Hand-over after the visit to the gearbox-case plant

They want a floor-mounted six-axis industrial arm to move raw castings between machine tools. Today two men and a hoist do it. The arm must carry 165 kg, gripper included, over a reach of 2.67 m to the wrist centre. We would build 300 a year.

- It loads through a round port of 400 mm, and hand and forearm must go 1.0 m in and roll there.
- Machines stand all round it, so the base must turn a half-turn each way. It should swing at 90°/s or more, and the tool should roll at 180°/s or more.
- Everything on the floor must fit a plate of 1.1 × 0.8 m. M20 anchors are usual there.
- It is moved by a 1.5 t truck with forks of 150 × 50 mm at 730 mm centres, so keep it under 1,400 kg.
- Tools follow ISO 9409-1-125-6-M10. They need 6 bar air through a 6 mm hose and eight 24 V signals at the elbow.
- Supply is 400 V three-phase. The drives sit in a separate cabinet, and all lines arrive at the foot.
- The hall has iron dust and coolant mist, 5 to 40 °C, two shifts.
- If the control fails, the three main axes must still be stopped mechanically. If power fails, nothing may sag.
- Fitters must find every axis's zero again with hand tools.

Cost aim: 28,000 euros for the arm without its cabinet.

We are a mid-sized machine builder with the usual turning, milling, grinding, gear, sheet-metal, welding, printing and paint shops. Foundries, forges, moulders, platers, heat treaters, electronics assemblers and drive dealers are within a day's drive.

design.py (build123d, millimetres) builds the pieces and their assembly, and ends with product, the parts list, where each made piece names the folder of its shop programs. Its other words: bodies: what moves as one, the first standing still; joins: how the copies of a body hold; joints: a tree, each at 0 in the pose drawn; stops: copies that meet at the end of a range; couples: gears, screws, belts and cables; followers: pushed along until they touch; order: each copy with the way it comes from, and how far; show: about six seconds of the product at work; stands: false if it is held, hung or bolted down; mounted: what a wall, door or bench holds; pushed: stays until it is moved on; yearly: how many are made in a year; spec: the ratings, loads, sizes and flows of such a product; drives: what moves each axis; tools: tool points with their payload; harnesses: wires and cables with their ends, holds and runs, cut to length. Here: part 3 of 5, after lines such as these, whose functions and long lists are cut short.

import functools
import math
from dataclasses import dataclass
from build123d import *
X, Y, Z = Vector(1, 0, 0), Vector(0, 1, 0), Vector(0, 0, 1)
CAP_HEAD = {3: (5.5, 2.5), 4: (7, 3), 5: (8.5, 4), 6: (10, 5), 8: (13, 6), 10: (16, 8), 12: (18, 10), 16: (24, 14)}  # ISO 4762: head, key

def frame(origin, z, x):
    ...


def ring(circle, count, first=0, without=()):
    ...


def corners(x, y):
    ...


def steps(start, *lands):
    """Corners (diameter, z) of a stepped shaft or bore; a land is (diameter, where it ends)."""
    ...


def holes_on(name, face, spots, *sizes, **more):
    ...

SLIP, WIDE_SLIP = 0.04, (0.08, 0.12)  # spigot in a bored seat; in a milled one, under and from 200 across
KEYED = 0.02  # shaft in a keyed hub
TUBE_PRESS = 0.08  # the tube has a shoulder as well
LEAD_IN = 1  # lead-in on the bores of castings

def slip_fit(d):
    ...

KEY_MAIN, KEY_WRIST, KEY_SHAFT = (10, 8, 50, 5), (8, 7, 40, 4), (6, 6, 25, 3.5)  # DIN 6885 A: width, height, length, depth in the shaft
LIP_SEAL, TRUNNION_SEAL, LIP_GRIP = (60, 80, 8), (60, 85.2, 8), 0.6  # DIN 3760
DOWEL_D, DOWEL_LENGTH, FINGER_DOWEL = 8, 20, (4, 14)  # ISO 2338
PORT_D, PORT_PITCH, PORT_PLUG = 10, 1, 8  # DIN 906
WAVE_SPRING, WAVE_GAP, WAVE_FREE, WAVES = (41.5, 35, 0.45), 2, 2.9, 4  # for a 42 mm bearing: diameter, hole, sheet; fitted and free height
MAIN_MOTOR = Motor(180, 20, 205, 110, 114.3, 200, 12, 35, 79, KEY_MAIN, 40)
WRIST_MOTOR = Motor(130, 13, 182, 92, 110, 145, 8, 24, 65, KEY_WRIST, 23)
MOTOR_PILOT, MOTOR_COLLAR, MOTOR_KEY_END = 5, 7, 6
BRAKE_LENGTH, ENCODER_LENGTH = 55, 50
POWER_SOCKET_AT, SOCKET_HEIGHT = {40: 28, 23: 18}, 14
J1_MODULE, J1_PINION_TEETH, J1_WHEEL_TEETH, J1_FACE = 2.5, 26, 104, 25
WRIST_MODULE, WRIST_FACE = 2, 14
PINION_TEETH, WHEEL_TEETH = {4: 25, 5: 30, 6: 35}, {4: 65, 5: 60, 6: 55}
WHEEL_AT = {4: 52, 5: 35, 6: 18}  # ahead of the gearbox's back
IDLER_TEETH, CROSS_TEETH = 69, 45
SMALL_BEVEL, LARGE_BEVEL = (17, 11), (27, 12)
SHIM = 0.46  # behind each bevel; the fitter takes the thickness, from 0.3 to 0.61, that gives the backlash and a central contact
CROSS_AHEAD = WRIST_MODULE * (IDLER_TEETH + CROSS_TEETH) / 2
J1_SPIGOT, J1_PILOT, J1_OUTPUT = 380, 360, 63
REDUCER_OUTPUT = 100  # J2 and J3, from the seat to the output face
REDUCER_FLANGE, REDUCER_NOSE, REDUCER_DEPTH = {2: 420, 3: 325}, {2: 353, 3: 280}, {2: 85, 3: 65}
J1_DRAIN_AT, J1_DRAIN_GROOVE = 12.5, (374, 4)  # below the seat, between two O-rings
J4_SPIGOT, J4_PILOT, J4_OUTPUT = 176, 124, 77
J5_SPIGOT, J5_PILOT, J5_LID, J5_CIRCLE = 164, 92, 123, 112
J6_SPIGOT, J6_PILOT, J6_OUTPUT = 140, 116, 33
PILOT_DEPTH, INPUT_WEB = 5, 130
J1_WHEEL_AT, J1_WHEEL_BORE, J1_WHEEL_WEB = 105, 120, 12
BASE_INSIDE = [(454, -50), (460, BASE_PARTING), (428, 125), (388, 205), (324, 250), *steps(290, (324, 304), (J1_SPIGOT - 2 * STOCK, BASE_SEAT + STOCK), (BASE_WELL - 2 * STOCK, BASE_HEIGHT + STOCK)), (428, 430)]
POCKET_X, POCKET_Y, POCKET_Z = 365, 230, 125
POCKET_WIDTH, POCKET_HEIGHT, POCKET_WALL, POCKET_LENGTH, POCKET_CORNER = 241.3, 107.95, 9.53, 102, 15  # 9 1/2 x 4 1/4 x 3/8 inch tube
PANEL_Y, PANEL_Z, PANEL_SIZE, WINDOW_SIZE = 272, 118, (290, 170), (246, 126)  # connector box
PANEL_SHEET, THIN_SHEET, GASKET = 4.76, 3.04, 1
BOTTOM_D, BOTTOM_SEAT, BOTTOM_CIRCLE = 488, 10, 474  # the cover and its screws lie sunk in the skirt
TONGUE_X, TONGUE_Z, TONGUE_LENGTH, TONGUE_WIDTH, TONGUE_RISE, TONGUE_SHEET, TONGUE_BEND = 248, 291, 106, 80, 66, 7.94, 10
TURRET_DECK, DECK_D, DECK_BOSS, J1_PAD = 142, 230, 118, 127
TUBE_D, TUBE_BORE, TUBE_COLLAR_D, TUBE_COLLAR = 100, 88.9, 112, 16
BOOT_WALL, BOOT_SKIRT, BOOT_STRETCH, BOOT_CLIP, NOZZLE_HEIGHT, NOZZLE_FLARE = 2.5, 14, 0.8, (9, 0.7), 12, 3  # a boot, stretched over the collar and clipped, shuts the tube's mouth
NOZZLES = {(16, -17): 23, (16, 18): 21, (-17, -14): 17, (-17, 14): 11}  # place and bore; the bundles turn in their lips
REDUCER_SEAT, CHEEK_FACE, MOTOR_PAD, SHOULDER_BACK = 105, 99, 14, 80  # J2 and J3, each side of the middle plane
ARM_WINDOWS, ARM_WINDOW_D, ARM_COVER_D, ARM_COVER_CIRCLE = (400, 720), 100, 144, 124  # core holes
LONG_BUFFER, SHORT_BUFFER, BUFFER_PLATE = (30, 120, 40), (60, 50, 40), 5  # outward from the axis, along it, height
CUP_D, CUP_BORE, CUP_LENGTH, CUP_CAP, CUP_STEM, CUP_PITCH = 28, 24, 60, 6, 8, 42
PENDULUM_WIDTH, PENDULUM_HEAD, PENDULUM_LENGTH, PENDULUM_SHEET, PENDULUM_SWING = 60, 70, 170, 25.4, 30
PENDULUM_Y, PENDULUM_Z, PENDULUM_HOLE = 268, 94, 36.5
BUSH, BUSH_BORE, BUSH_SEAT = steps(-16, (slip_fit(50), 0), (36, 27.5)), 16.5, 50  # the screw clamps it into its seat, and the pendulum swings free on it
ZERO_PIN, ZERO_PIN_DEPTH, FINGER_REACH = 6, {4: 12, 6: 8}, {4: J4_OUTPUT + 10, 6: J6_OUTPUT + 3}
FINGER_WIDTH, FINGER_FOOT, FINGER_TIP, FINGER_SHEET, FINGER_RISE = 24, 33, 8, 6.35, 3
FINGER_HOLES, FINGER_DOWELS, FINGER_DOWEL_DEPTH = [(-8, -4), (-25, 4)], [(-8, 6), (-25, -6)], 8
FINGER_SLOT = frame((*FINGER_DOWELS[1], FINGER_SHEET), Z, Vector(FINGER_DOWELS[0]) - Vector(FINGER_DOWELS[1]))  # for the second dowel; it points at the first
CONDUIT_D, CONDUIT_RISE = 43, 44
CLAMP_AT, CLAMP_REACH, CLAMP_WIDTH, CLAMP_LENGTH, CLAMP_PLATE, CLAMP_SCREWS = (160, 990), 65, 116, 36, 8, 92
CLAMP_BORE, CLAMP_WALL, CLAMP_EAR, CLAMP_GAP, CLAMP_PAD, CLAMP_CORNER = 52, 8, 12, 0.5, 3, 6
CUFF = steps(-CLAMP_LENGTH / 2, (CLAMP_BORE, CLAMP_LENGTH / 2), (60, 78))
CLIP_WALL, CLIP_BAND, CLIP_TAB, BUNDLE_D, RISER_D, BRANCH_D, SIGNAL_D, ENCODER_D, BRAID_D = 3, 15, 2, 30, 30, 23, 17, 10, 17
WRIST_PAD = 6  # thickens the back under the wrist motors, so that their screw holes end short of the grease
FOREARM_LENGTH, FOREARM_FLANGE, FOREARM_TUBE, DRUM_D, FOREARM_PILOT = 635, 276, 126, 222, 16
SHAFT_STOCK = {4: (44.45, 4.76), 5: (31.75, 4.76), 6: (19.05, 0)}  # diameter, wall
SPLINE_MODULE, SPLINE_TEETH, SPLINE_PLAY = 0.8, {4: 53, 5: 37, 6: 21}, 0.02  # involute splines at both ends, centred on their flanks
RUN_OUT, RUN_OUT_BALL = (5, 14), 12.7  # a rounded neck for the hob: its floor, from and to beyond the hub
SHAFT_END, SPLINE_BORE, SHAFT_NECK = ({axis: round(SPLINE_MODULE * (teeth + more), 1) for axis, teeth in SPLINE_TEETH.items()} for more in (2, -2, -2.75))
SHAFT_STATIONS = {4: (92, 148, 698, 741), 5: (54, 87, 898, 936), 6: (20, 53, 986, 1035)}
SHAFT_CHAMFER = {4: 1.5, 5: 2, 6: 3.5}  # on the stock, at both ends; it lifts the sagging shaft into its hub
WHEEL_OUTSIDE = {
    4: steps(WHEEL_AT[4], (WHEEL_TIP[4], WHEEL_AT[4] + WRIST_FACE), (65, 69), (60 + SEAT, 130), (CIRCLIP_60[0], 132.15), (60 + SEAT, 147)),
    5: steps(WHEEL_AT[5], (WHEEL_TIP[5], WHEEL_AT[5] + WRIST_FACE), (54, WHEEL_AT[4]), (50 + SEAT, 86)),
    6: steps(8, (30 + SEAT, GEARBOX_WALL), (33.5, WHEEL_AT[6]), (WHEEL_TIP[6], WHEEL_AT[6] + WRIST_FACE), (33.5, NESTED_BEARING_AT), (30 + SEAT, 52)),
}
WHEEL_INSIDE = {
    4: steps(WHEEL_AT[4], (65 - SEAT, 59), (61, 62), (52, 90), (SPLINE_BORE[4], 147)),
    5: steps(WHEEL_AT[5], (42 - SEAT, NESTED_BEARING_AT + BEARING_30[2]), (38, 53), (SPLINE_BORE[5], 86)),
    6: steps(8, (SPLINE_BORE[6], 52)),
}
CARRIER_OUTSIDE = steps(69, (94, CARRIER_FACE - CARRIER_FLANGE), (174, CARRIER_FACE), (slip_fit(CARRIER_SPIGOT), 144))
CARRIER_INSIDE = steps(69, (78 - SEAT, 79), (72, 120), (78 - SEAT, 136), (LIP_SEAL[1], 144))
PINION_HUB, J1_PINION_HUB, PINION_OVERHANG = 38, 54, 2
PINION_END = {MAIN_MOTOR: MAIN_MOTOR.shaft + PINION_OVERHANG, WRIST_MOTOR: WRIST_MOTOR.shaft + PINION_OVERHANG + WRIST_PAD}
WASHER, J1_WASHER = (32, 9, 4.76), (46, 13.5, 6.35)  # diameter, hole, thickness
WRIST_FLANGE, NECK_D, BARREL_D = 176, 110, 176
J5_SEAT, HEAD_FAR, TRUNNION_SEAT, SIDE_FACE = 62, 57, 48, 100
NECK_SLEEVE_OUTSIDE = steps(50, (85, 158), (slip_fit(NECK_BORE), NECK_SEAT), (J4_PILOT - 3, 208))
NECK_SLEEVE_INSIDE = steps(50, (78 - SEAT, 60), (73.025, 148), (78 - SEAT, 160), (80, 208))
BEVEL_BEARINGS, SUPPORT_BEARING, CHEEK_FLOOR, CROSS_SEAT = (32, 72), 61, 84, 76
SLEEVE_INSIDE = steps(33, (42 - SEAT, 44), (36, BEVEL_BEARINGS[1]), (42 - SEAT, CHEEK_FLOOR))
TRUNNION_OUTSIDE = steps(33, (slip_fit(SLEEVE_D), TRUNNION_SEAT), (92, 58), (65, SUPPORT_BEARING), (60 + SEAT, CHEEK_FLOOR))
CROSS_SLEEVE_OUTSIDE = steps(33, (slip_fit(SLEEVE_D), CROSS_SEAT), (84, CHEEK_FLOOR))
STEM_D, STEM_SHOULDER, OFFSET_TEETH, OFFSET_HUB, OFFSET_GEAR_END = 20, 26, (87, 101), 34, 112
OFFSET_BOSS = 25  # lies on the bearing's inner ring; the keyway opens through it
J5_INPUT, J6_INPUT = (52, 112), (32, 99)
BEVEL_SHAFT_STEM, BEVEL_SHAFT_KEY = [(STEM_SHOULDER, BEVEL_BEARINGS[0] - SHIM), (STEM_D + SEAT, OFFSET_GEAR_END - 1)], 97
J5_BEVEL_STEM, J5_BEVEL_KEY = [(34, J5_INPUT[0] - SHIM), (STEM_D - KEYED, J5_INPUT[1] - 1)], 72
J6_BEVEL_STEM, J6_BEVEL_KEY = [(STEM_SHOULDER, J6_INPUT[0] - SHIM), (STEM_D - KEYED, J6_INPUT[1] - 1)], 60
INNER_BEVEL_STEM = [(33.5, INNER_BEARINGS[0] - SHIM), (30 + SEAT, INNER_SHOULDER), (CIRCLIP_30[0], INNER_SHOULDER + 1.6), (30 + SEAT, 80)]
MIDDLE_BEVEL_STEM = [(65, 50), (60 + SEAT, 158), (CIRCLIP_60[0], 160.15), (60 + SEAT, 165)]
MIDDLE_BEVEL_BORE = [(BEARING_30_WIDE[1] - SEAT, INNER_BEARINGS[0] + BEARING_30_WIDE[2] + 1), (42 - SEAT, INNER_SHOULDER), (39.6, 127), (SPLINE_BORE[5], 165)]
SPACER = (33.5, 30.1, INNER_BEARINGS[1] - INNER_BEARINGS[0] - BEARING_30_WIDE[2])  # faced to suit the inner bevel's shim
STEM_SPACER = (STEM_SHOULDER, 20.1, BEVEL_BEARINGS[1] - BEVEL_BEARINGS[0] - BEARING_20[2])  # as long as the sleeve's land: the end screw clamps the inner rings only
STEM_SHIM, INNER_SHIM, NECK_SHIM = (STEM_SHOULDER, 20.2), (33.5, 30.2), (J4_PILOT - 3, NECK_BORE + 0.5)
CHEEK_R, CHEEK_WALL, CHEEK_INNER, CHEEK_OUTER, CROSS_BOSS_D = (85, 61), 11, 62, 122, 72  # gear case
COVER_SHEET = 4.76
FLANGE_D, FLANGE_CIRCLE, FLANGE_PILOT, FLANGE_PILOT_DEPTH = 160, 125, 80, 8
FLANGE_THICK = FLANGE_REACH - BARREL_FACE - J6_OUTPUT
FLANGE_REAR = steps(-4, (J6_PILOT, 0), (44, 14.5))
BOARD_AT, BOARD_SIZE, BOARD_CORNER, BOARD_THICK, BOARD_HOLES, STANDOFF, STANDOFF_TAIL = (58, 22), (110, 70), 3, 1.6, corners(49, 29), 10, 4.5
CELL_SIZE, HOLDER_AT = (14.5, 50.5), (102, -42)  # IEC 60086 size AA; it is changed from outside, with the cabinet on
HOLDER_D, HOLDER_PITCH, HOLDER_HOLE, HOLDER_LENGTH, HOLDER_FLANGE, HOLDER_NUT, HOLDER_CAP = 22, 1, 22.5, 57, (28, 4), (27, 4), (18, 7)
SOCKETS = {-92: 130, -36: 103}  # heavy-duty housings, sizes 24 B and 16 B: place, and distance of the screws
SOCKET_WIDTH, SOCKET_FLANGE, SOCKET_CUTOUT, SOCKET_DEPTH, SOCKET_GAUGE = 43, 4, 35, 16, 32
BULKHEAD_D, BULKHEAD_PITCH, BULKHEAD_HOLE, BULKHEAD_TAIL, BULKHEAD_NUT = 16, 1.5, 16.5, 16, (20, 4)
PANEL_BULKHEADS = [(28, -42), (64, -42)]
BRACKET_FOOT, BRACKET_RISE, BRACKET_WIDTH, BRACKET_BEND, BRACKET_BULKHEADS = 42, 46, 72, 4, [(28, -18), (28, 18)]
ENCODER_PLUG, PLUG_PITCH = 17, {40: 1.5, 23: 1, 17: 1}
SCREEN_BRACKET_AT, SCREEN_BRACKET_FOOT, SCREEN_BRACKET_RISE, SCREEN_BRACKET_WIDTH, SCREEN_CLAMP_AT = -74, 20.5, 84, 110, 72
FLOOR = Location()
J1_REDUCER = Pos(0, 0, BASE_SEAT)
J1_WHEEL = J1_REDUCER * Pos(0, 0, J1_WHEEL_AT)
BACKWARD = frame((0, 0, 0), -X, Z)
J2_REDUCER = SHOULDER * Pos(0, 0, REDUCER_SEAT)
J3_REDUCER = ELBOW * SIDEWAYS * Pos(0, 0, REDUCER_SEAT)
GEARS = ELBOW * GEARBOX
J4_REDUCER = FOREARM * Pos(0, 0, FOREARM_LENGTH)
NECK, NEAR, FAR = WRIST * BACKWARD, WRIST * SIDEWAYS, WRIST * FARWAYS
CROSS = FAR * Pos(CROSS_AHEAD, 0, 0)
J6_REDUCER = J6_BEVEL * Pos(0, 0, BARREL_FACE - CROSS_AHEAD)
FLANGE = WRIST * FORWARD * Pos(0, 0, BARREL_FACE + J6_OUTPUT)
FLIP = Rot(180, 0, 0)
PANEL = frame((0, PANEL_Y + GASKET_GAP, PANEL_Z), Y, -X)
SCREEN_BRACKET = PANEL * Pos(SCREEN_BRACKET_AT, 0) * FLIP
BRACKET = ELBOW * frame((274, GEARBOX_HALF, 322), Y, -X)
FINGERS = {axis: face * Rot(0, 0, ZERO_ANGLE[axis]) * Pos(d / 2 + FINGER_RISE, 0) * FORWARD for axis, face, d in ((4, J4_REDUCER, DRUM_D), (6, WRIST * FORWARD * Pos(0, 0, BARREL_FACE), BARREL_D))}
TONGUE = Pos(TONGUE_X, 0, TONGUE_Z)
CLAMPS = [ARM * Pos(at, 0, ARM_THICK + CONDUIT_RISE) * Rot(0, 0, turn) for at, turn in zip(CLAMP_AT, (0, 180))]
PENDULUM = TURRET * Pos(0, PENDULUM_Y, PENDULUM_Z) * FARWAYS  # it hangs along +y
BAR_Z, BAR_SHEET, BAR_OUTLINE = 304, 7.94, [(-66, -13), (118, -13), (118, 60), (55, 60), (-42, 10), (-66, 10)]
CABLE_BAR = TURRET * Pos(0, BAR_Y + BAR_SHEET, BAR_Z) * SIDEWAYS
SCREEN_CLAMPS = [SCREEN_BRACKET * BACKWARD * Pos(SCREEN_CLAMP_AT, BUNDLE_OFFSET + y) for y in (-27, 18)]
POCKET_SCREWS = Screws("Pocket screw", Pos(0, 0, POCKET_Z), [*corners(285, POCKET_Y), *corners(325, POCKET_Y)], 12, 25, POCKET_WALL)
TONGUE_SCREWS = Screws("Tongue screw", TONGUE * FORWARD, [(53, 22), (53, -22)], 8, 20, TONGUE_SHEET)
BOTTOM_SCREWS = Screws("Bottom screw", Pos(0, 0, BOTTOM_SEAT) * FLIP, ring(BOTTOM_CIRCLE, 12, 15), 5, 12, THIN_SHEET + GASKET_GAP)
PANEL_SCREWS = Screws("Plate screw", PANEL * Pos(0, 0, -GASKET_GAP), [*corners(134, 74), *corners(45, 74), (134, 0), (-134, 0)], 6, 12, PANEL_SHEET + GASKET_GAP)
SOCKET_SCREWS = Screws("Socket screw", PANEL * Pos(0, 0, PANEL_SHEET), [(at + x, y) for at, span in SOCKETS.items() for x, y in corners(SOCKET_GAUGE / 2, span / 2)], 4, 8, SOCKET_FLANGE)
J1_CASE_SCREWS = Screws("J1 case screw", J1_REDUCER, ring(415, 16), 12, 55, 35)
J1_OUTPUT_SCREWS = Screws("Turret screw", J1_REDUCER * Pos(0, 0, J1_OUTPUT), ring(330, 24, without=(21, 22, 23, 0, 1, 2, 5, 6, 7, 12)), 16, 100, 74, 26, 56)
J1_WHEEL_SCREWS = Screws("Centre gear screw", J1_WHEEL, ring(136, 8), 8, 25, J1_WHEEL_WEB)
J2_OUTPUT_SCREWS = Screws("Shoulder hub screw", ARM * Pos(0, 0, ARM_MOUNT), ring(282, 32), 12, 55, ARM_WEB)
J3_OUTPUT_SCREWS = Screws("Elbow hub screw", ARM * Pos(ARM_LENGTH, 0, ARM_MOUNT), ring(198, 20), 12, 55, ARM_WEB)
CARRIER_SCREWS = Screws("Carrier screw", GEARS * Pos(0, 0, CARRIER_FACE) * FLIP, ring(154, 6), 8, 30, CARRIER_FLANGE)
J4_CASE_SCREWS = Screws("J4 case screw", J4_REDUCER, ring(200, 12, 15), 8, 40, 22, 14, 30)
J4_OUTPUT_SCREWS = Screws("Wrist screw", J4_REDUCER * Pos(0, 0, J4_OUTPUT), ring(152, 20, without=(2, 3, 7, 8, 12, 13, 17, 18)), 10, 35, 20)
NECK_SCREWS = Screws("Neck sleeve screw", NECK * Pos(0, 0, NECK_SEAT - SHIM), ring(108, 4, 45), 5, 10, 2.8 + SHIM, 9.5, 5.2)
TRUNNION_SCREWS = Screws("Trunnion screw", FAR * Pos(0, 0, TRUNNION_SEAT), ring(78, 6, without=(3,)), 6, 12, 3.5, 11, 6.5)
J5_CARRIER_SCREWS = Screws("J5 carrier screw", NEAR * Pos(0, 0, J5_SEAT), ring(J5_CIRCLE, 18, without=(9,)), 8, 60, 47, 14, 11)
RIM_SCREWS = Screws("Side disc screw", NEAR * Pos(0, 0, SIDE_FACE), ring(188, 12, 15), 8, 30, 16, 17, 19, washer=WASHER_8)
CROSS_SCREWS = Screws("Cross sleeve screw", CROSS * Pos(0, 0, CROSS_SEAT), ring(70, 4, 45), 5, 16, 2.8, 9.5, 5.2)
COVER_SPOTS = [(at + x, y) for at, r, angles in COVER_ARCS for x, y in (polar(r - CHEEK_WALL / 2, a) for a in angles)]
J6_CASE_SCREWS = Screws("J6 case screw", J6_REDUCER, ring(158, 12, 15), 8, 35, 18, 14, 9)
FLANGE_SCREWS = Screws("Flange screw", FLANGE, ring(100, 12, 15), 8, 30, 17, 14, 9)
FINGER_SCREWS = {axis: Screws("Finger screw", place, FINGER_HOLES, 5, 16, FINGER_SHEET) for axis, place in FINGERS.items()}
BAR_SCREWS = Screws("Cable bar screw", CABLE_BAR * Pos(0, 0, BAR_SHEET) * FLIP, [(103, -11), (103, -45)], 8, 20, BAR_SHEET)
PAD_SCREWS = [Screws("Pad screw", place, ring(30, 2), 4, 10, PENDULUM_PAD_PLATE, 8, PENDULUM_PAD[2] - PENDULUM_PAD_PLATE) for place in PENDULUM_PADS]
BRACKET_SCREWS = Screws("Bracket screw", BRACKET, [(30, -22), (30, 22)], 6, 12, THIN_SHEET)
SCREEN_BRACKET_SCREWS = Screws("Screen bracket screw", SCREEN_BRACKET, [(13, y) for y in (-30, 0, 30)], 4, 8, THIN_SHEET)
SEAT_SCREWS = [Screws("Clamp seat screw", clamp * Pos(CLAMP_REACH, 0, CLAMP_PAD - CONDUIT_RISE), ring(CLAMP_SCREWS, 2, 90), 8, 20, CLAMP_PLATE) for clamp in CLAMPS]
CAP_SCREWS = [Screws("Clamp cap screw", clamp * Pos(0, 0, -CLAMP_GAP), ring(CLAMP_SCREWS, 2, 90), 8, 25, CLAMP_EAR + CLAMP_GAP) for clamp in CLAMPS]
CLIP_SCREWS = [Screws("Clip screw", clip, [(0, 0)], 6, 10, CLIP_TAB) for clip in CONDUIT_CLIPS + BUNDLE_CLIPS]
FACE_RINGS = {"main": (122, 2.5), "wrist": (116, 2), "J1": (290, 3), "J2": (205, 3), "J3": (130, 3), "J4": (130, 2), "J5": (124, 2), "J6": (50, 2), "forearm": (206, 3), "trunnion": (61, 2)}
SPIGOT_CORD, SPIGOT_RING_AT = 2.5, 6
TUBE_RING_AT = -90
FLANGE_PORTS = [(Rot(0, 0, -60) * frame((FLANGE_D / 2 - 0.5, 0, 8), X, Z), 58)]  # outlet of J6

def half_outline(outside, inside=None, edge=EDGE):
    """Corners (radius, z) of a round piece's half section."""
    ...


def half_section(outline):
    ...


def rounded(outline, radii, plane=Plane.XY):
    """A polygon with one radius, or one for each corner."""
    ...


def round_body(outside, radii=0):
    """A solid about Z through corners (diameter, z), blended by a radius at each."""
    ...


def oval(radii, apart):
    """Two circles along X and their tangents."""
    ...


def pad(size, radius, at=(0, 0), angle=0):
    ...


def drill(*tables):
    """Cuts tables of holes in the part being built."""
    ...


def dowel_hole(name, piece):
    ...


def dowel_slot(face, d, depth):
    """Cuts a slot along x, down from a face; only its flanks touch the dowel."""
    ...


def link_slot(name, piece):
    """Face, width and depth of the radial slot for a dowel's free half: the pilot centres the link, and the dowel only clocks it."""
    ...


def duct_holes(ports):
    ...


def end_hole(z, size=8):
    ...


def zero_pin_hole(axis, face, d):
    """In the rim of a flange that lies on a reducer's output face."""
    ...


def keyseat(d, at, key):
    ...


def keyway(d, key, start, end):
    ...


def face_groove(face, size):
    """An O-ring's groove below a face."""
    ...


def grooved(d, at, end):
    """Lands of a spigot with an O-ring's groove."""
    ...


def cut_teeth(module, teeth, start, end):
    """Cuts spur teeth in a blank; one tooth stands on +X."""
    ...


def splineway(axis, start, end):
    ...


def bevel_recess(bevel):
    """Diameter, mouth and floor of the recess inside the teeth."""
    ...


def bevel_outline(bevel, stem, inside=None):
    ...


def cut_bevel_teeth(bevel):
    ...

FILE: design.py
# Gears, shafts and sleeves

def pinion_span(axis):
    """Where a motor pinion's teeth start and end, from the motor's face."""
    if axis == 1:
        return PINION_END[MAIN_MOTOR] - J1_FACE - 2, PINION_END[MAIN_MOTOR]
    return WRIST_PAD + WHEEL_AT[axis] - 1, WRIST_PAD + WHEEL_AT[axis] + WRIST_FACE + 1


def pinion_outline(axis):
    motor, hub, tip = (MAIN_MOTOR, J1_PINION_HUB, J1_MODULE * (J1_PINION_TEETH + 2)) if axis == 1 else (WRIST_MOTOR, PINION_HUB, WRIST_MODULE * (PINION_TEETH[axis] + 2))
    (start, stop), end = pinion_span(axis), PINION_END[motor]
    lands = [(hub, start), (tip, stop)] + [(hub, end)] * (stop < end)
    return half_outline(steps(MOTOR_COLLAR, *lands), steps(MOTOR_COLLAR, (motor.shaft_d, end)))


def pinion(axis, motor, module, teeth):
    with BuildPart() as gear:
        revolve(half_section(pinion_outline(axis)), Axis.Z)
        cut_teeth(module, teeth, *pinion_span(axis))
        keyway(motor.shaft_d, motor.key, MOTOR_COLLAR, PINION_END[motor])
    return gear.part


def make_j1_pinion():
    return pinion(1, MAIN_MOTOR, J1_MODULE, J1_PINION_TEETH)


def make_j4_pinion():
    return pinion(4, WRIST_MOTOR, WRIST_MODULE, PINION_TEETH[4])


def make_j5_pinion():
    return pinion(5, WRIST_MOTOR, WRIST_MODULE, PINION_TEETH[5])


def make_j6_pinion():
    return pinion(6, WRIST_MOTOR, WRIST_MODULE, PINION_TEETH[6])


CENTRE_GEAR_OUTLINE = half_outline(steps(0, (J1_MODULE * (J1_WHEEL_TEETH + 2), J1_FACE)), steps(0, (J1_WHEEL_BORE, J1_WHEEL_WEB), (220, J1_FACE)))


def make_centre_gear():
    with BuildPart() as gear:
        revolve(half_section(CENTRE_GEAR_OUTLINE), Axis.Z)
        drill(J1_WHEEL_SCREWS.clearance(J1_WHEEL))
        cut_teeth(J1_MODULE, J1_WHEEL_TEETH, 0, J1_FACE)
    return gear.part


def wheel_outline(axis):
    return half_outline(WHEEL_OUTSIDE[axis], WHEEL_INSIDE[axis])


def wheel(axis):
    with BuildPart() as gear:
        revolve(half_section(wheel_outline(axis)), Axis.Z)
        splineway(axis, *(z for _, z in WHEEL_INSIDE[axis][-2:]))
        cut_teeth(WRIST_MODULE, WHEEL_TEETH[axis], WHEEL_AT[axis], WHEEL_AT[axis] + WRIST_FACE)
    return gear.part


def make_j4_wheel():
    return wheel(4)


def make_j5_wheel():
    return wheel(5)


def make_j6_wheel():
    return wheel(6)


def shaft_necks(axis):
    _, seat, nose, _ = SHAFT_STATIONS[axis]
    return [seat + along for along in RUN_OUT], [nose - along for along in RUN_OUT[::-1]]


def spline_spans(axis):
    rear, front = shaft_necks(axis)
    return (SHAFT_STATIONS[axis][0], rear[0]), (front[1], SHAFT_STATIONS[axis][-1])


def shaft_outline(axis):
    (d, wall), ((start, rear), (front, end)) = SHAFT_STOCK[axis], spline_spans(axis)
    fit, tip = SHAFT_END[axis], d - 2 * SHAFT_CHAMFER[axis]
    lead = (fit - tip) / 2
    outside = [(tip, start), *steps(start + lead, (fit, rear), (d, front), (fit, end - lead)), (tip, end)]
    return half_outline(outside, wall and steps(start, (d - 2 * wall, end)), 0)


def drive_shaft(axis):
    """Splined at both ends: bonded into its wheel behind, and free to slide in front."""
    with BuildPart() as shaft:
        revolve(half_section(shaft_outline(axis)), Axis.Z)
        with BuildSketch(Plane.XZ):
            with Locations([((SHAFT_NECK[axis] + RUN_OUT_BALL) / 2, sum(neck) / 2) for neck in shaft_necks(axis)]):
                SlotCenterToCenter(RUN_OUT[1] - RUN_OUT[0], RUN_OUT_BALL, rotation=90)
        revolve(axis=Axis.Z, mode=Mode.SUBTRACT)
        for span in spline_spans(axis):
            cut_teeth(SPLINE_MODULE, SPLINE_TEETH[axis], *span)
    return shaft.part


def make_outer_shaft():
    return drive_shaft(4)


def make_middle_shaft():
    return drive_shaft(5)


def make_inner_shaft():
    return drive_shaft(6)


def sleeve(outside, inside, holes):
    with BuildPart() as part:
        revolve(half_section(half_outline(outside, inside)), Axis.Z)
        drill(holes)
    return part.part


def make_gear_carrier():
    return sleeve(CARRIER_OUTSIDE, CARRIER_INSIDE, CARRIER_SCREWS.clearance(GEARS))


def make_neck_sleeve():
    return sleeve(NECK_SLEEVE_OUTSIDE, NECK_SLEEVE_INSIDE, NECK_SCREWS.clearance(NECK))


def make_trunnion():
    with BuildPart() as trunnion:
        revolve(half_section(half_outline(TRUNNION_OUTSIDE, SLEEVE_INSIDE)), Axis.Z)
        face_groove(Pos(0, 0, TRUNNION_SEAT) * FLIP, FACE_RINGS["trunnion"])
        drill(TRUNNION_SCREWS.clearance(FAR))
    return trunnion.part


def make_cross_sleeve():
    return sleeve(CROSS_SLEEVE_OUTSIDE, SLEEVE_INSIDE, CROSS_SCREWS.clearance(CROSS))


INNER_BEVEL_BORE = [(SPLINE_BORE[6], INNER_BEVEL_STEM[-1][1])]


def stem_bevel(bevel, stem, key_at):
    recess, mouth, floor = bevel_recess(bevel)
    with BuildPart() as gear:
        revolve(half_section(bevel_outline(bevel, stem)), Axis.Z)
        with BuildSketch(Plane.XY.offset(mouth)):
            Circle(recess / 2)
        extrude(amount=floor - mouth, mode=Mode.SUBTRACT)
        keyseat(STEM_D, key_at, KEY_SHAFT)
        drill(end_hole(stem[-1][1]))
        cut_bevel_teeth(bevel)
    return gear.part


def hollow_bevel(bevel, stem, inside, axis):
    with BuildPart() as gear:
        revolve(half_section(bevel_outline(bevel, stem, inside)), Axis.Z)
        splineway(axis, 0, stem[-1][1])
        cut_bevel_teeth(bevel)
    return gear.part


def make_bevel_shaft():
    return stem_bevel(SMALL_BEVEL, BEVEL_SHAFT_STEM, BEVEL_SHAFT_KEY)


def make_j5_bevel():
    return stem_bevel(LARGE_BEVEL, J5_BEVEL_STEM, J5_BEVEL_KEY)


def make_j6_bevel():
    return stem_bevel(SMALL_BEVEL, J6_BEVEL_STEM, J6_BEVEL_KEY)


def make_inner_bevel():
    return hollow_bevel(SMALL_BEVEL, INNER_BEVEL_STEM, INNER_BEVEL_BORE, 6)


def make_middle_bevel():
    return hollow_bevel(LARGE_BEVEL, MIDDLE_BEVEL_STEM, MIDDLE_BEVEL_BORE, 5)


def offset_gear_outline(teeth):
    return half_outline(steps(CHEEK_FLOOR, (OFFSET_BOSS, OFFSET_TEETH[0]), (WRIST_MODULE * (teeth + 2), OFFSET_TEETH[1]), (OFFSET_HUB, OFFSET_GEAR_END)), steps(CHEEK_FLOOR, (STEM_D + KEYED, OFFSET_GEAR_END)), 0.3)


def offset_gear(teeth):
    with BuildPart() as gear:
        revolve(half_section(offset_gear_outline(teeth)), Axis.Z)
        keyway(STEM_D, KEY_SHAFT, CHEEK_FLOOR, OFFSET_GEAR_END)
        cut_teeth(WRIST_MODULE, teeth, *OFFSET_TEETH)
    return gear.part


def make_idler_gear():
    return offset_gear(IDLER_TEETH)


def make_cross_gear():
    return offset_gear(CROSS_TEETH)


def plain_ring(d, hole, length, edge=0):
    with BuildPart() as part:
        revolve(half_section(half_outline(steps(0, (d, length)), steps(0, (hole, length)), edge)), Axis.Z)
    return part.part


def make_bearing_spacer():
    return plain_ring(*SPACER, 0.3)


def make_stem_spacer():
    return plain_ring(*STEM_SPACER, 0.3)


def make_stem_shim():
    return plain_ring(*STEM_SHIM, SHIM)


def make_inner_shim():
    return plain_ring(*INNER_SHIM, SHIM)


def make_neck_shim():
    with BuildPart() as shim:
        add(plain_ring(*NECK_SHIM, SHIM))
        with Locations(*NECK_SCREWS.spots):
            Hole(5.5 / 2)
    return shim.part


def make_end_washer():
    return plain_ring(*WASHER)


def make_j1_end_washer():
    return plain_ring(*J1_WASHER)


GUARD_TUBE_OUTSIDE = steps(-101, *grooved(TUBE_D, TUBE_RING_AT, TURRET_DECK - 30)) + steps(TURRET_DECK - 27, (TUBE_D + TUBE_PRESS, TURRET_DECK), (TUBE_COLLAR_D, TURRET_DECK + TUBE_COLLAR))
GUARD_TUBE_OUTLINE = half_outline(GUARD_TUBE_OUTSIDE, [(95, -101), *steps(-95, (TUBE_BORE, TURRET_DECK + TUBE_COLLAR - 8)), (102, TURRET_DECK + TUBE_COLLAR)])


def make_guard_tube():
    with BuildPart() as tube:
        revolve(half_section(GUARD_TUBE_OUTLINE), Axis.Z)
    return tube.part


def nozzle(d, wall=0):
    return round_body([(d + 2 * (NOZZLE_FLARE + wall), 0), (d + 1.2 * wall, NOZZLE_HEIGHT)])


def boot_room():
    """The roof's underside lies on z = 0."""
    with BuildPart() as room:
        add(round_body(steps(-BOOT_SKIRT, (TUBE_COLLAR_D - BOOT_STRETCH, 0))))
        add([Pos(spot) * nozzle(d) for spot, d in NOZZLES.items()])
    return room.part


def make_cable_boot():
    with BuildPart() as boot:
        add(round_body(steps(-BOOT_SKIRT, (TUBE_COLLAR_D + 2 * BOOT_WALL, BOOT_WALL)), [0, BOOT_WALL]))
        add([Pos(spot) * nozzle(d, 2) for spot, d in NOZZLES.items()])
        add(boot_room(), mode=Mode.SUBTRACT)
    return boot.part


FLANGE_OUTLINE = half_outline([(0, FLANGE_REAR[-1][1]), *FLANGE_REAR[::-1], *steps(FLANGE_REAR[0][1], (FLANGE_D - SLIP, FLANGE_THICK))], [(0, FLANGE_THICK - FLANGE_PILOT_DEPTH), *steps(FLANGE_THICK - FLANGE_PILOT_DEPTH, (FLANGE_PILOT, FLANGE_THICK))], LEAD_IN)
FLANGE_HOLES = [
    FLANGE_SCREWS.clearance(FLANGE),
    holes_on("Tool screw", Pos(0, 0, FLANGE_THICK), ring(FLANGE_CIRCLE, 6, 30), 10, 18, "tap", False),
    holes_on("Tool dowel", Pos(0, 0, FLANGE_THICK), [(FLANGE_CIRCLE / 2, 0)], 10, 12, "ream", False),
    *duct_holes(FLANGE_PORTS),
    zero_pin_hole(6, FLOOR, FLANGE_D),
]
FLANGE_SLOT = link_slot("J6", FLANGE)


def make_tool_flange():
    with BuildPart() as flange:
        revolve(half_section(FLANGE_OUTLINE), Axis.Z)
        drill(*FLANGE_HOLES)
        dowel_slot(*FLANGE_SLOT)
    return flange.part


# Pockets, plates, covers and clamps

POCKET_SPOTS = [(x - POCKET_X, 0) for x, _ in POCKET_SCREWS.spots[::4]]
POCKET_HOLES = [
    holes_on("Pocket screw", frame((0, -POCKET_HEIGHT / 2, 0), -Y, X), POCKET_SPOTS, 13.5, POCKET_WALL),
    holes_on("Driver access", frame((0, POCKET_HEIGHT / 2, 0), Y, X), POCKET_SPOTS, 20, POCKET_WALL),
]


def make_fork_pocket():
    with BuildPart() as pocket:
        with BuildSketch():
            RectangleRounded(POCKET_WIDTH, POCKET_HEIGHT, POCKET_CORNER)
            RectangleRounded(POCKET_WIDTH - 2 * POCKET_WALL, POCKET_HEIGHT - 2 * POCKET_WALL, POCKET_CORNER - POCKET_WALL, mode=Mode.SUBTRACT)
        extrude(amount=POCKET_LENGTH / 2, both=True)
        drill(*POCKET_HOLES)
    return pocket.part


def bent_angle(length, rise, width, sheet, bend, holes):
    outline = [(0, 0), (length, 0), (length, sheet), (sheet, sheet), (sheet, rise), (0, rise)]
    with BuildPart() as angle:
        extrude(rounded(outline, [bend + sheet, 0, 0, bend], Plane.XZ), width / 2, both=True)
        drill(*holes)
    return angle.part


TONGUE_FORM = (TONGUE_LENGTH, TONGUE_RISE, TONGUE_WIDTH, TONGUE_SHEET, TONGUE_BEND, [TONGUE_SCREWS.clearance(TONGUE)])
BRACKET_FORM = (BRACKET_FOOT, BRACKET_RISE, BRACKET_WIDTH, THIN_SHEET, BRACKET_BEND, [BRACKET_SCREWS.clearance(BRACKET), holes_on("Bulkhead", BACKWARD, BRACKET_BULKHEADS, BULKHEAD_HOLE, THIN_SHEET)])

SCREEN_BRACKET_FORM = (SCREEN_BRACKET_FOOT, SCREEN_BRACKET_RISE, SCREEN_BRACKET_WIDTH, THIN_SHEET, BRACKET_BEND,
                       [SCREEN_BRACKET_SCREWS.clearance(SCREEN_BRACKET), *(holes_on("Screen clamp", SCREEN_BRACKET.inverse() * clamp, [(0, 0)], 6.6, THIN_SHEET) for clamp in SCREEN_CLAMPS)])


def make_screen_bracket():
    return bent_angle(*SCREEN_BRACKET_FORM)


def make_base_tongue():
    return bent_angle(*TONGUE_FORM)


def make_service_bracket():
    return bent_angle(*BRACKET_FORM)


def flat_plate(outline, thickness, holes, windows=()):
    """holes: (diameter, places)."""
    with BuildPart() as plate:
        with BuildSketch():
            add(outline)
            for window in windows:
                add(window, mode=Mode.SUBTRACT)
            for d, spots in holes:
                with Locations(*spots):
                    Circle(d / 2, mode=Mode.SUBTRACT)
        extrude(amount=thickness)
    return plate.part


STANDOFF_SPOTS = [(BOARD_AT[0] - x, BOARD_AT[1] + y) for x, y in BOARD_HOLES]
PANEL_HOLES = [*(screws.tapped(PANEL, wall=PANEL_SHEET) for screws in (SOCKET_SCREWS, SCREEN_BRACKET_SCREWS)), holes_on("Standoff", Pos(0, 0, PANEL_SHEET), STANDOFF_SPOTS, 3, PANEL_SHEET, "tap")]


def panel_blank():
    return flat_plate(pad(PANEL_SIZE, 10), PANEL_SHEET, [(6.6, PANEL_SCREWS.spots), (BULKHEAD_HOLE, PANEL_BULKHEADS), (HOLDER_HOLE, [HOLDER_AT])], [pad((SOCKET_CUTOUT, span - 21), 2, (at, 0)) for at, span in SOCKETS.items()])


def make_connector_plate():
    with BuildPart() as plate:
        add(panel_blank())
        drill(*PANEL_HOLES)
    return plate.part


def make_plate_gasket():
    return flat_plate(pad(PANEL_SIZE, 10), GASKET, [(7, PANEL_SCREWS.spots)], [pad(WINDOW_SIZE, 12)])


def make_bottom_cover():
    return flat_plate(Circle(BOTTOM_D / 2), THIN_SHEET, [(5.5, BOTTOM_SCREWS.spots)])


def make_bottom_gasket():
    return flat_plate(Circle(BOTTOM_D / 2), GASKET, [(5.5, BOTTOM_SCREWS.spots), (BASE_INSIDE[1][0], [(0, 0)])])


def make_gear_cover():
    return flat_plate(oval(CHEEK_R, CROSS_AHEAD), COVER_SHEET, [(5.5, COVER_SPOTS)])


def make_cover_gasket():
    return flat_plate(oval(CHEEK_R, CROSS_AHEAD), GASKET, [(5.5, COVER_SPOTS)], [oval([r - CHEEK_WALL for r in CHEEK_R], CROSS_AHEAD)])


def make_arm_cover():
    with BuildPart() as cover:
        with BuildSketch():
            Circle(ARM_COVER_D / 2)
            with PolarLocations(ARM_COVER_CIRCLE / 2, 4, 45):
                Circle(6.6 / 2, mode=Mode.SUBTRACT)
        extrude(amount=THIN_SHEET)
    return cover.part


PENDULUM_PLATE = PENDULUM * Pos(0, 0, (BUSH[-1][1] - PENDULUM_SHEET) / 2)
PENDULUM_HOLES = [screws.tapped(PENDULUM_PLATE) for screws in PAD_SCREWS]


def pendulum_blank():
    with BuildSketch() as outline:
        RectangleRounded(PENDULUM_WIDTH, PENDULUM_LENGTH, 2, align=(Align.CENTER, Align.MIN))
        Circle(PENDULUM_HEAD / 2)
        fillet([v for v in outline.vertices() if 10 < v.Y < PENDULUM_HEAD / 2], 20)
    return flat_plate(outline.sketch, PENDULUM_SHEET, [(PENDULUM_HOLE, [(0, 0)])])


def make_stop_pendulum():
    with BuildPart() as pendulum:
        add(pendulum_blank())
        drill(*PENDULUM_HOLES)
    return pendulum.part


BUSH_OUTLINE = half_outline(BUSH, steps(BUSH[0][1], (BUSH_BORE, BUSH[-1][1])))


def make_pendulum_bush():
    with BuildPart() as bush:
        revolve(half_section(BUSH_OUTLINE), Axis.Z)
    return bush.part


CUP_OUTLINE = half_outline([(0, 0), *steps(0, (CUP_D, CUP_LENGTH))], [(0, BUFFER_PLATE), *steps(BUFFER_PLATE, (CUP_BORE, CUP_LENGTH))], 0.3)
CUP_HOLE = holes_on("Cup screw", FLIP, [(0, 0)], 6.6, BUFFER_PLATE)


def make_crush_cup():
    with BuildPart() as cup:
        revolve(half_section(CUP_OUTLINE), Axis.Z)
        drill(CUP_HOLE)
    return cup.part


def finger_blank(axis):
    half, tip = FINGER_WIDTH / 2, FINGER_REACH[axis] + FINGER_TIP
    return flat_plate(rounded([(-FINGER_FOOT, -half), (0, -half), (tip, -FINGER_TIP), (tip, FINGER_TIP), (0, half), (-FINGER_FOOT, half)], [3, 0, 6, 6, 0, 3]), FINGER_SHEET, [])


def finger_drilling(axis):
    top = Pos(0, 0, FINGER_SHEET)
    reamed = (("Finger dowel", FINGER_DOWELS[:1], FINGER_DOWEL[0]), ("Zero pin", [(FINGER_REACH[axis], 0)], ZERO_PIN))
    return [FINGER_SCREWS[axis].clearance(FINGERS[axis]), *(holes_on(name, top, spots, d, FINGER_SHEET, "ream") for name, spots, d in reamed)]


def zero_finger(axis):
    with BuildPart() as finger:
        add(finger_blank(axis))
        drill(*finger_drilling(axis))
        dowel_slot(FINGER_SLOT, FINGER_DOWEL[0], FINGER_SHEET)
    return finger.part


def make_j4_zero_finger():
    return zero_finger(4)


def make_j6_zero_finger():
    return zero_finger(6)


BAR_HOLES = [CLIP_SCREWS[k].tapped(CABLE_BAR, wall=BAR_SHEET) for k in (7, 10)]


def bar_blank():
    return flat_plate(rounded(BAR_OUTLINE, 6), BAR_SHEET, [(9, [(x, -y) for x, y in BAR_SCREWS.spots])])


def make_cable_bar():
    with BuildPart() as bar:
        add(bar_blank())
        drill(*BAR_HOLES)
    return bar.part


CLAMP_SEAT_HOLES = [SEAT_SCREWS[0].clearance(CLAMPS[0]), CAP_SCREWS[0].tapped(CLAMPS[0])]
CLAMP_FLOOR, CLAMP_TAIL = CLAMP_PAD - CONDUIT_RISE, CLAMP_REACH + 14


def clamp_seat_outline():
    return pad((CLAMP_TAIL + CLAMP_LENGTH / 2, CLAMP_WIDTH), CLAMP_CORNER, (CLAMP_TAIL / 2 - CLAMP_LENGTH / 4, 0))


def make_clamp_seat():
    with BuildPart() as seat:
        extrude(Pos(0, 0, CLAMP_FLOOR) * clamp_seat_outline(), -CLAMP_GAP - CLAMP_FLOOR)
        with Locations((CLAMP_LENGTH / 2, 0, CLAMP_FLOOR + CLAMP_PLATE)):
            Box(CLAMP_TAIL, CLAMP_WIDTH, CONDUIT_RISE, align=(Align.MIN, Align.CENTER, Align.MIN), mode=Mode.SUBTRACT)
        Cylinder(CLAMP_BORE / 2, CLAMP_LENGTH, rotation=(0, 90, 0), mode=Mode.SUBTRACT)
        drill(*CLAMP_SEAT_HOLES)
    return seat.part


def clamp_cap_outline():
    with BuildSketch() as sketch:
        Circle(CLAMP_BORE / 2 + CLAMP_WALL)
        Rectangle(CLAMP_WIDTH, 2 * CLAMP_EAR)
        split(bisect_by=Plane.XZ.offset(-CLAMP_GAP), keep=Keep.BOTTOM)
        fillet([v for v in sketch.vertices() if abs(v.Y - CLAMP_EAR) < 0.01 and abs(v.X) < CLAMP_SCREWS / 2], 6.5)
        Circle(CLAMP_BORE / 2, mode=Mode.SUBTRACT)
    return sketch.sketch


def make_clamp_cap():
    with BuildPart() as cap:
        extrude(Plane.YZ * clamp_cap_outline(), CLAMP_LENGTH / 2, both=True)
        drill(CAP_SCREWS[0].clearance(CLAMPS[0]))
    return cap.part


CUFF_OUTLINE = half_outline(CUFF, steps(CUFF[0][1], (CONDUIT_D, CUFF[-1][1])), LEAD_IN)


def make_conduit_cuff():
    with BuildPart() as cuff:
        revolve(half_section(CUFF_OUTLINE), Axis.Z)
    return cuff.part


def make_encoder_board():
    return flat_plate(pad(BOARD_SIZE, BOARD_CORNER), BOARD_THICK, [(3.2, BOARD_HOLES)])


# Bought units. A servo motor's shaft points along +z from its flange, and its two sockets along +x.

def octagon(motor):
    with BuildSketch() as sketch:
        RegularPolygon(motor.side / 2 - 2, 8, major_radius=False, rotation=22.5)
        fillet(sketch.vertices(), 6)
    return sketch.sketch


def socket_mouth(motor, power):
    if power:
        return Vector(motor.side / 2 - 2 + SOCKET_HEIGHT, 0, POWER_SOCKET_AT[motor.plug] - motor.length)
    return Vector(motor.cap_d / 2 + SOCKET_HEIGHT, 0, -motor.length - ENCODER_LENGTH / 2)


def motor_socket(mouth, d):
    with BuildSketch(Plane(mouth - X * (SOCKET_HEIGHT + 3), x_dir=Y, z_dir=X)) as foot:
        RectangleRounded(d + 5, d + 5, 3)
    extrude(foot.sketch, 7)
    add(Solid.make_cylinder(d / 2, SOCKET_HEIGHT, Plane(mouth, z_dir=-X)))


def motor_stator(motor, seal):
    back = BRAKE_LENGTH - motor.length
    with BuildPart() as stator:
        extrude(pad((motor.side, motor.side), motor.side / 11), -motor.flange)
        extrude(octagon(motor), back)
        with BuildSketch(Plane.XY.offset(back + 8)):  # cooling grooves
            with PolarLocations(motor.side / 2 - 2, 4):
                with GridLocations(0, motor.side / 9, 1, 3):
                    Rectangle(4, 5)
        extrude(amount=-back - motor.flange - 20, mode=Mode.SUBTRACT)
        revolve(half_section(half_outline(steps(-2, (slip_fit(motor.pilot), MOTOR_PILOT)))), Axis.Z)
        journal = motor.shaft_d + 6.1
        add(round_body(steps(back, (journal, back + 14), (0.55 * motor.side, -24), (journal, MOTOR_PILOT))), mode=Mode.SUBTRACT)
        face_groove(FLOOR, FACE_RINGS[seal])
        drill(holes_on("Motor screw", FLOOR, ring(motor.circle, 4, 45), 1.125 * motor.screw, motor.flange))
    return stator.part


def motor_key_at(motor):
    return motor.shaft - MOTOR_KEY_END - motor.key[2] / 2


def motor_rotor(motor):
    back, journal = BRAKE_LENGTH - motor.length, motor.shaft_d + 6
    lands = [(12, -motor.length), (journal, back - 20), (0.5 * motor.side, back - 14), (journal, back + 18), (0.55 * motor.side - 2, -28), (journal, MOTOR_COLLAR), (motor.shaft_d - KEYED, motor.shaft)]
    with BuildPart() as rotor:
        revolve(half_section(half_outline(steps(-motor.length - 24, *lands))), Axis.Z)  # encoder stub, brake disc, magnets, shaft
        keyseat(motor.shaft_d, motor_key_at(motor), motor.key)
        drill(end_hole(motor.shaft, motor.screw))
    return rotor.part


def motor_brake(motor):
    front = BRAKE_LENGTH - motor.length
    with BuildPart() as brake:
        extrude(Pos(0, 0, -motor.length) * octagon(motor), BRAKE_LENGTH)
        chamfer(brake.edges().group_by(Axis.Z)[0], 3)
        chamfer(brake.edges().group_by(Axis.Z)[-1], 1)
        add(round_body(steps(-motor.length, (motor.shaft_d + 9, front - 20.3), (0.5 * motor.side + 3, front - 13.7), (motor.shaft_d + 9, front))), mode=Mode.SUBTRACT)
        motor_socket(socket_mouth(motor, True), motor.plug)
    return brake.part


def motor_encoder(motor):
    back = -motor.length - ENCODER_LENGTH
    with BuildPart() as encoder:
        add(round_body([(motor.cap_d, back), (motor.cap_d, -motor.length - 12), (motor.cap_d + 22, -motor.length)], [5, 6]))
        add(round_body(steps(back + 4, (motor.cap_d - 12, -motor.length - 20), (13, -motor.length - 1), (motor.shaft_d + 9, -motor.length))), mode=Mode.SUBTRACT)
        motor_socket(socket_mouth(motor, False), ENCODER_PLUG)
    return encoder.part


def turned_unit(outside, inside, holes=(), seal=None, key=None):
    """A part of a reducer; seal: the face and size of its O-ring; key: bore, key, from, to."""
    with BuildPart() as part:
        revolve(half_section(half_outline(outside, inside)), Axis.Z)
        if seal:
            face_groove(*seal)
        if key:
            keyway(*key)
        if holes:
            drill(*holes)
    return part.part


RUNNING = 0.1  # between the parts of a reducer, where its bearings are
OUTPUT_HOLES = {
    1: [J1_OUTPUT_SCREWS.tapped(J1_REDUCER), dowel_hole("J1", J1_REDUCER)],
    2: [J2_OUTPUT_SCREWS.tapped(J2_REDUCER), dowel_hole("J2", J2_REDUCER)],
    3: [J3_OUTPUT_SCREWS.tapped(J3_REDUCER), dowel_hole("J3", J3_REDUCER)],
    4: [J4_OUTPUT_SCREWS.tapped(J4_REDUCER), dowel_hole("J4", J4_REDUCER)],
    5: [J5_CARRIER_SCREWS.clearance(NEAR), dowel_hole("J5", NEAR)],
    6: [FLANGE_SCREWS.tapped(J6_REDUCER), dowel_hole("J6", J6_REDUCER)],
}


J1_CASE_RINGS = (-SPIGOT_RING_AT, SPIGOT_RING_AT - 2 * J1_DRAIN_AT)


def make_j1_reducer_case():
    d, width = J1_DRAIN_GROOVE
    outside = steps(-23, *grooved(J1_SPIGOT, J1_CASE_RINGS[1], -J1_DRAIN_AT - width / 2), (d, width / 2 - J1_DRAIN_AT), *grooved(J1_SPIGOT, J1_CASE_RINGS[0], 0), (440, J1_CASE_SCREWS.grip), (390, 50))
    drain = holes_on("Grease outlet", frame((d / 2, 0, -J1_DRAIN_AT), X, Z), [(0, 0)], width - 0.5, 23)
    return turned_unit(outside, steps(-23, (330, 20), (J1_PILOT + 1, 50)), [J1_CASE_SCREWS.clearance(J1_REDUCER), drain])


def make_j1_reducer_carrier():
    outside = steps(-50, (310, -19), (330 - RUNNING, 21), (slip_fit(J1_PILOT), J1_OUTPUT))
    return turned_unit(outside, steps(-50, (TUBE_D, -20), (150, J1_OUTPUT)), OUTPUT_HOLES[1], (Pos(0, 0, J1_OUTPUT), FACE_RINGS["J1"]))


def make_j1_reducer_input():
    return turned_unit(steps(-19.9, (150 - RUNNING, J1_WHEEL_AT), (slip_fit(J1_WHEEL_BORE), J1_WHEEL_AT + 8)), steps(-19.9, (108, J1_WHEEL_AT + 8)), [J1_WHEEL_SCREWS.tapped(J1_REDUCER)])


def main_reducer_case(axis, spigot, pilot, screws):
    back, front = 2 - REDUCER_DEPTH[axis], REDUCER_OUTPUT - 12
    outside = steps(back, *grooved(spigot, -SPIGOT_RING_AT, 0), (REDUCER_FLANGE[axis], screws.grip), (REDUCER_NOSE[axis], front))
    return turned_unit(outside, steps(back, (slip_fit(pilot) + RUNNING, front)), [screws.clearance(screws.face)])


def main_reducer_carrier(axis, pilot):
    inside = steps(-REDUCER_DEPTH[axis], (58, 40), (50, REDUCER_OUTPUT))
    return turned_unit(steps(-REDUCER_DEPTH[axis], (slip_fit(pilot), REDUCER_OUTPUT)), inside, OUTPUT_HOLES[axis], (Pos(0, 0, REDUCER_OUTPUT), FACE_RINGS[f"J{axis}"]))


def main_reducer_input():
    """On the motor's shaft, from the motor's face."""
    end = MOTOR_PAD + REDUCER_SEAT + 40 - RUNNING
    inside = steps(MOTOR_COLLAR, (MAIN_MOTOR.shaft_d, MAIN_MOTOR.shaft + PINION_OVERHANG), (13.5, INPUT_WEB), (22, end))
    return turned_unit(steps(MOTOR_COLLAR, (58 - RUNNING, end)), inside, key=(MAIN_MOTOR.shaft_d, KEY_MAIN, MOTOR_COLLAR, MAIN_MOTOR.shaft))


def make_j4_reducer_case():
    outside = [*steps(-45, *grooved(J4_SPIGOT, -SPIGOT_RING_AT, 0), (DRUM_D, 26)), (184, 50)]
    return turned_unit(outside, steps(-45, (142, 50)), [J4_CASE_SCREWS.clearance(J4_REDUCER)])


def make_j4_reducer_carrier():
    outside = steps(-45, (142 - RUNNING, 51), (WRIST_FLANGE, J4_OUTPUT), (slip_fit(J4_PILOT), J4_OUTPUT + 4))
    return turned_unit(outside, steps(-45, (64, -30), (72, 45), (50, J4_OUTPUT + 4)), OUTPUT_HOLES[4], (Pos(0, 0, J4_OUTPUT), FACE_RINGS["J4"]))


def make_j4_reducer_input():
    with BuildPart() as part:
        add(turned_unit(steps(-75, (64 - RUNNING, RUNNING - 30), (72 - RUNNING, 45 - RUNNING)), steps(-75, (SPLINE_BORE[4], -33), (46, 45 - RUNNING))))
        splineway(4, -75, -33)
    return part.part


def make_j5_reducer_case():
    outside = steps(J5_SEAT + 3, (J5_SPIGOT, 78), (208, SIDE_FACE), *grooved(J5_SPIGOT, SIDE_FACE + SPIGOT_RING_AT, SIDE_FACE + 11), (138.5, J5_LID))
    access = holes_on("Driver access", Pos(0, 0, J5_LID), J5_CARRIER_SCREWS.spots, 15, 3)
    return turned_unit(outside, steps(J5_SEAT + 3, (134, J5_LID - 3), (48, J5_LID)), [RIM_SCREWS.tapped(NEAR), access])


def make_j5_reducer_carrier():
    outside = steps(J5_SEAT - PILOT_DEPTH, (slip_fit(J5_PILOT), J5_SEAT), (134 - RUNNING, J5_LID - 4))
    return turned_unit(outside, steps(J5_SEAT - PILOT_DEPTH, (48, J5_LID - 4)), OUTPUT_HOLES[5], (Pos(0, 0, J5_SEAT) * FLIP, FACE_RINGS["J5"]))


def make_j5_reducer_input():
    start, end = J5_INPUT
    return turned_unit(steps(start, (48 - RUNNING, J5_LID)), steps(start, (STEM_D, end), (WASHER[0] + 2, J5_LID)), key=(STEM_D, KEY_SHAFT, start, end))


def make_j6_reducer_input():
    start, end = J6_INPUT
    return turned_unit(steps(start, (40 - RUNNING, end)), steps(start, (STEM_D, end)), key=(STEM_D, KEY_SHAFT, start, end))


def make_j6_reducer_case():
    outside = steps(-28, *grooved(J6_SPIGOT, -SPIGOT_RING_AT, 0), (BARREL_D, 22)) + [(BARREL_D - 10, 27)]
    return turned_unit(outside, steps(-28, (slip_fit(J6_PILOT) + RUNNING, 27)), [J6_CASE_SCREWS.clearance(J6_REDUCER)])


def make_j6_reducer_carrier():
    return turned_unit(steps(-28, (slip_fit(J6_PILOT), J6_OUTPUT)), steps(-28, (40, J6_OUTPUT)), OUTPUT_HOLES[6], (Pos(0, 0, J6_OUTPUT), FACE_RINGS["J6"]))


def bearing_ring(size, inner):
    d, outer, width = size
    land, crest = (d + share * (outer - d) + RUNNING * (not inner) for share in (0.32, 0.78))
    race = [(land, 0), (land, 0.2 * width), (crest, 0.35 * width), (crest, 0.65 * width), (land, 0.8 * width), (land, width)]
    with BuildPart() as part:
        revolve(half_section(half_outline(race, steps(0, (d, width)), 0.3) if inner else half_outline(steps(0, (outer, width)), race, 0.3)), Axis.Z)
    return part.part


def parallel_key(key):
    with BuildPart() as part:
        with BuildSketch():
            SlotOverall(key[2], key[0])
        extrude(amount=key[1])
    return part.part


def circlip(size):
    groove, thick, width, lug = size
    with BuildPart() as clip:
        with BuildSketch():
            with Locations((0, 0.2 * width)):
                Circle(groove / 2 + 0.8 * width)
            Rectangle(16, groove / 2 + lug, align=(Align.CENTER, Align.MAX))
            Circle(groove / 2 + lug, mode=Mode.INTERSECT)
            Circle(groove / 2, mode=Mode.SUBTRACT)
            Rectangle(5, groove, align=(Align.CENTER, Align.MAX), mode=Mode.SUBTRACT)
        extrude(amount=thick)
    return clip.part


def o_ring(size):
    with BuildPart() as part:
        Torus(sum(size) / 2, size[1] / 2)
    return part.part


def lip_seal(size):
    """Its open side, +z, faces the grease."""
    d, outer, width = size
    inside = [(d + 4, 0), (d - LIP_GRIP, 5), (d - LIP_GRIP, 6), (d + 4, width), (d + 7, width), (d + 7, 2), (outer - 4, 2), (outer - 4, width)]
    with BuildPart() as seal:
        revolve(half_section(half_outline(steps(0, (outer, width)), inside, 0)), Axis.Z)
    return seal.part


def hex_socket(z, across, depth):
    extrude(Pos(0, 0, z) * hexagon(across), -depth, mode=Mode.SUBTRACT)


@functools.cache
def screw(standard, size, length):
    head, key = CAP_HEAD[size]
    shank = [(size - 1.2, -length), *steps(0.6 - length, (size, 0))]
    with BuildPart() as part:
        if standard == "ISO7380":
            add(round_body([*shank, *steps(0, (14, 0.7)), (12.6, 1.8), (6.5, 4.4)]))
            hex_socket(4.4, 5, 2.6)
        else:
            add(round_body([*shank, *steps(0, (head, 0.9 * size)), (0.88 * head, size)]))
            hex_socket(size, key, 0.55 * size)
    return part.part


def screws_at(*sets):
    return [place * screw(each.standard, each.size, each.length) for each in sets for place in each.places()]


def washers_at(screws):
    washer = plain_ring(*screws.washer)
    return [place * Pos(0, 0, -screws.washer[2]) * washer for place in screws.places()]


def dowel_pin(d, length):
    with BuildPart() as dowel:
        revolve(half_section(half_outline(steps(0, (d, length)))), Axis.Z)
    return dowel.part


def make_grease_plug():
    with BuildPart() as plug:
        revolve(half_section(half_outline(steps(-PORT_PLUG, (PORT_D, 0)))), Axis.Z)
        hex_socket(0, 5, 4)
    return plug.part


def stop_buffer(size, screws):
    with BuildPart() as buffer:
        extrude(pad(size[:2], 4), size[2])
        fillet(buffer.edges().group_by(Axis.Z)[-1], 1.5)
        drill(screws.clearance(screws.face))
    return buffer.part


def make_cup_cap():
    return round_body(steps(CUP_LENGTH - CUP_STEM, (CUP_BORE, CUP_LENGTH), (CUP_D, CUP_LENGTH + CUP_CAP)), [1.5, 0, 0, 1.5])


def make_boot_clip():
    width, band = BOOT_CLIP
    d = TUBE_COLLAR_D + 2 * BOOT_WALL
    with BuildPart() as clip:
        add(plain_ring(d + 2 * band, d, width))
        with Locations((0, -d / 2 - 4.2, width / 2)):
            Cylinder(4, 26, rotation=(0, 90, 0))  # worm housing
    return clip.part


def make_wave_spring():
    """At its free height, about z = 0."""
    (d, hole, sheet), count = WAVE_SPRING, 8
    with BuildPart() as wave:
        for k in range(count + 1):
            with BuildSketch(Plane.XZ.rotated((0, 0, 360 * k / count / WAVES))):
                with Locations(((d + hole) / 4, (WAVE_FREE - sheet) / 2 * math.cos(2 * math.pi * k / count))):
                    Rectangle((d - hole) / 2, sheet)
        loft()
    with BuildPart() as spring:
        with PolarLocations(0, WAVES):
            add(wave.part)
    return spring.part


def p_clip(d, offset):
    with BuildPart() as clip:
        with BuildSketch(Plane.YZ):
            with Locations((-offset, 0)):
                Rectangle(offset + 8, CLIP_TAB, align=(Align.MIN, Align.MIN))
            with Locations((-offset, d / 2 + CLIP_WALL)):
                Circle(d / 2 + CLIP_WALL - 0.2)
                Circle(d / 2, mode=Mode.SUBTRACT)
        extrude(amount=CLIP_BAND / 2, both=True)
        Cylinder(3.3, 4 * CLIP_TAB, mode=Mode.SUBTRACT)
    return clip.part


def make_standoff():
    with BuildPart() as standoff:
        extrude(hexagon(5.5), -STANDOFF)
        add(round_body(steps(-STANDOFF - STANDOFF_TAIL, (3, -STANDOFF))))
        Cylinder(1.5, 14, mode=Mode.SUBTRACT)
    return standoff.part


def base_socket(span, modules):
    """span: between its screws; modules: columns, rows and size of the contacts in each part of the insert."""
    pitch = (span - 24) / len(modules)
    with BuildPart() as socket:
        add(flat_plate(pad((SOCKET_WIDTH, span + 10), 4), SOCKET_FLANGE, [(4.5, corners(SOCKET_GAUGE / 2, span / 2))]))
        extrude(pad((SOCKET_WIDTH, span - 10), 5), 29)
        extrude(pad((SOCKET_CUTOUT - 1, span - 23), 2), -SOCKET_DEPTH)  # contact insert
        extrude(Pos(0, 0, 29) * pad((SOCKET_CUTOUT, span - 20), 3), -12, mode=Mode.SUBTRACT)
        with BuildSketch(Plane.XY.offset(17)):
            for k, (columns, rows, size) in enumerate(modules):
                with Locations((0, pitch * (len(modules) / 2 - k - 0.5))), GridLocations(28 / columns, (pitch - 2) / rows, columns, rows):
                    Circle(size / 2)
        extrude(amount=-6, mode=Mode.SUBTRACT)
    return socket.part


def hexagon(across):
    with BuildSketch() as sketch:
        RegularPolygon(across / 2, 6, major_radius=False)
    return sketch.sketch


def bulkhead(nose, bore):
    """Its hexagon lies on the sheet, z = 0, and its thread goes through it."""
    with BuildPart() as part:
        extrude(hexagon(BULKHEAD_NUT[0]), BULKHEAD_NUT[1])
        add(round_body(steps(-BULKHEAD_TAIL, (BULKHEAD_D, 1), *nose)))
        add(round_body(bore), mode=Mode.SUBTRACT)
    return part.part


def make_air_union():
    return bulkhead([(15, 16), (11, 18), (14, 20)], steps(-BULKHEAD_TAIL, (6, -2), (4, 4), (6, 20)))


def make_user_socket():
    return bulkhead([(15, 15)], steps(6, (12, 15)))


def nut(d, across, height):
    with BuildPart() as part:
        extrude(hexagon(across), height)
        Hole(d / 2)
    return part.part


CELL_TOP = HOLDER_FLANGE[1] - HOLDER_CAP[1]
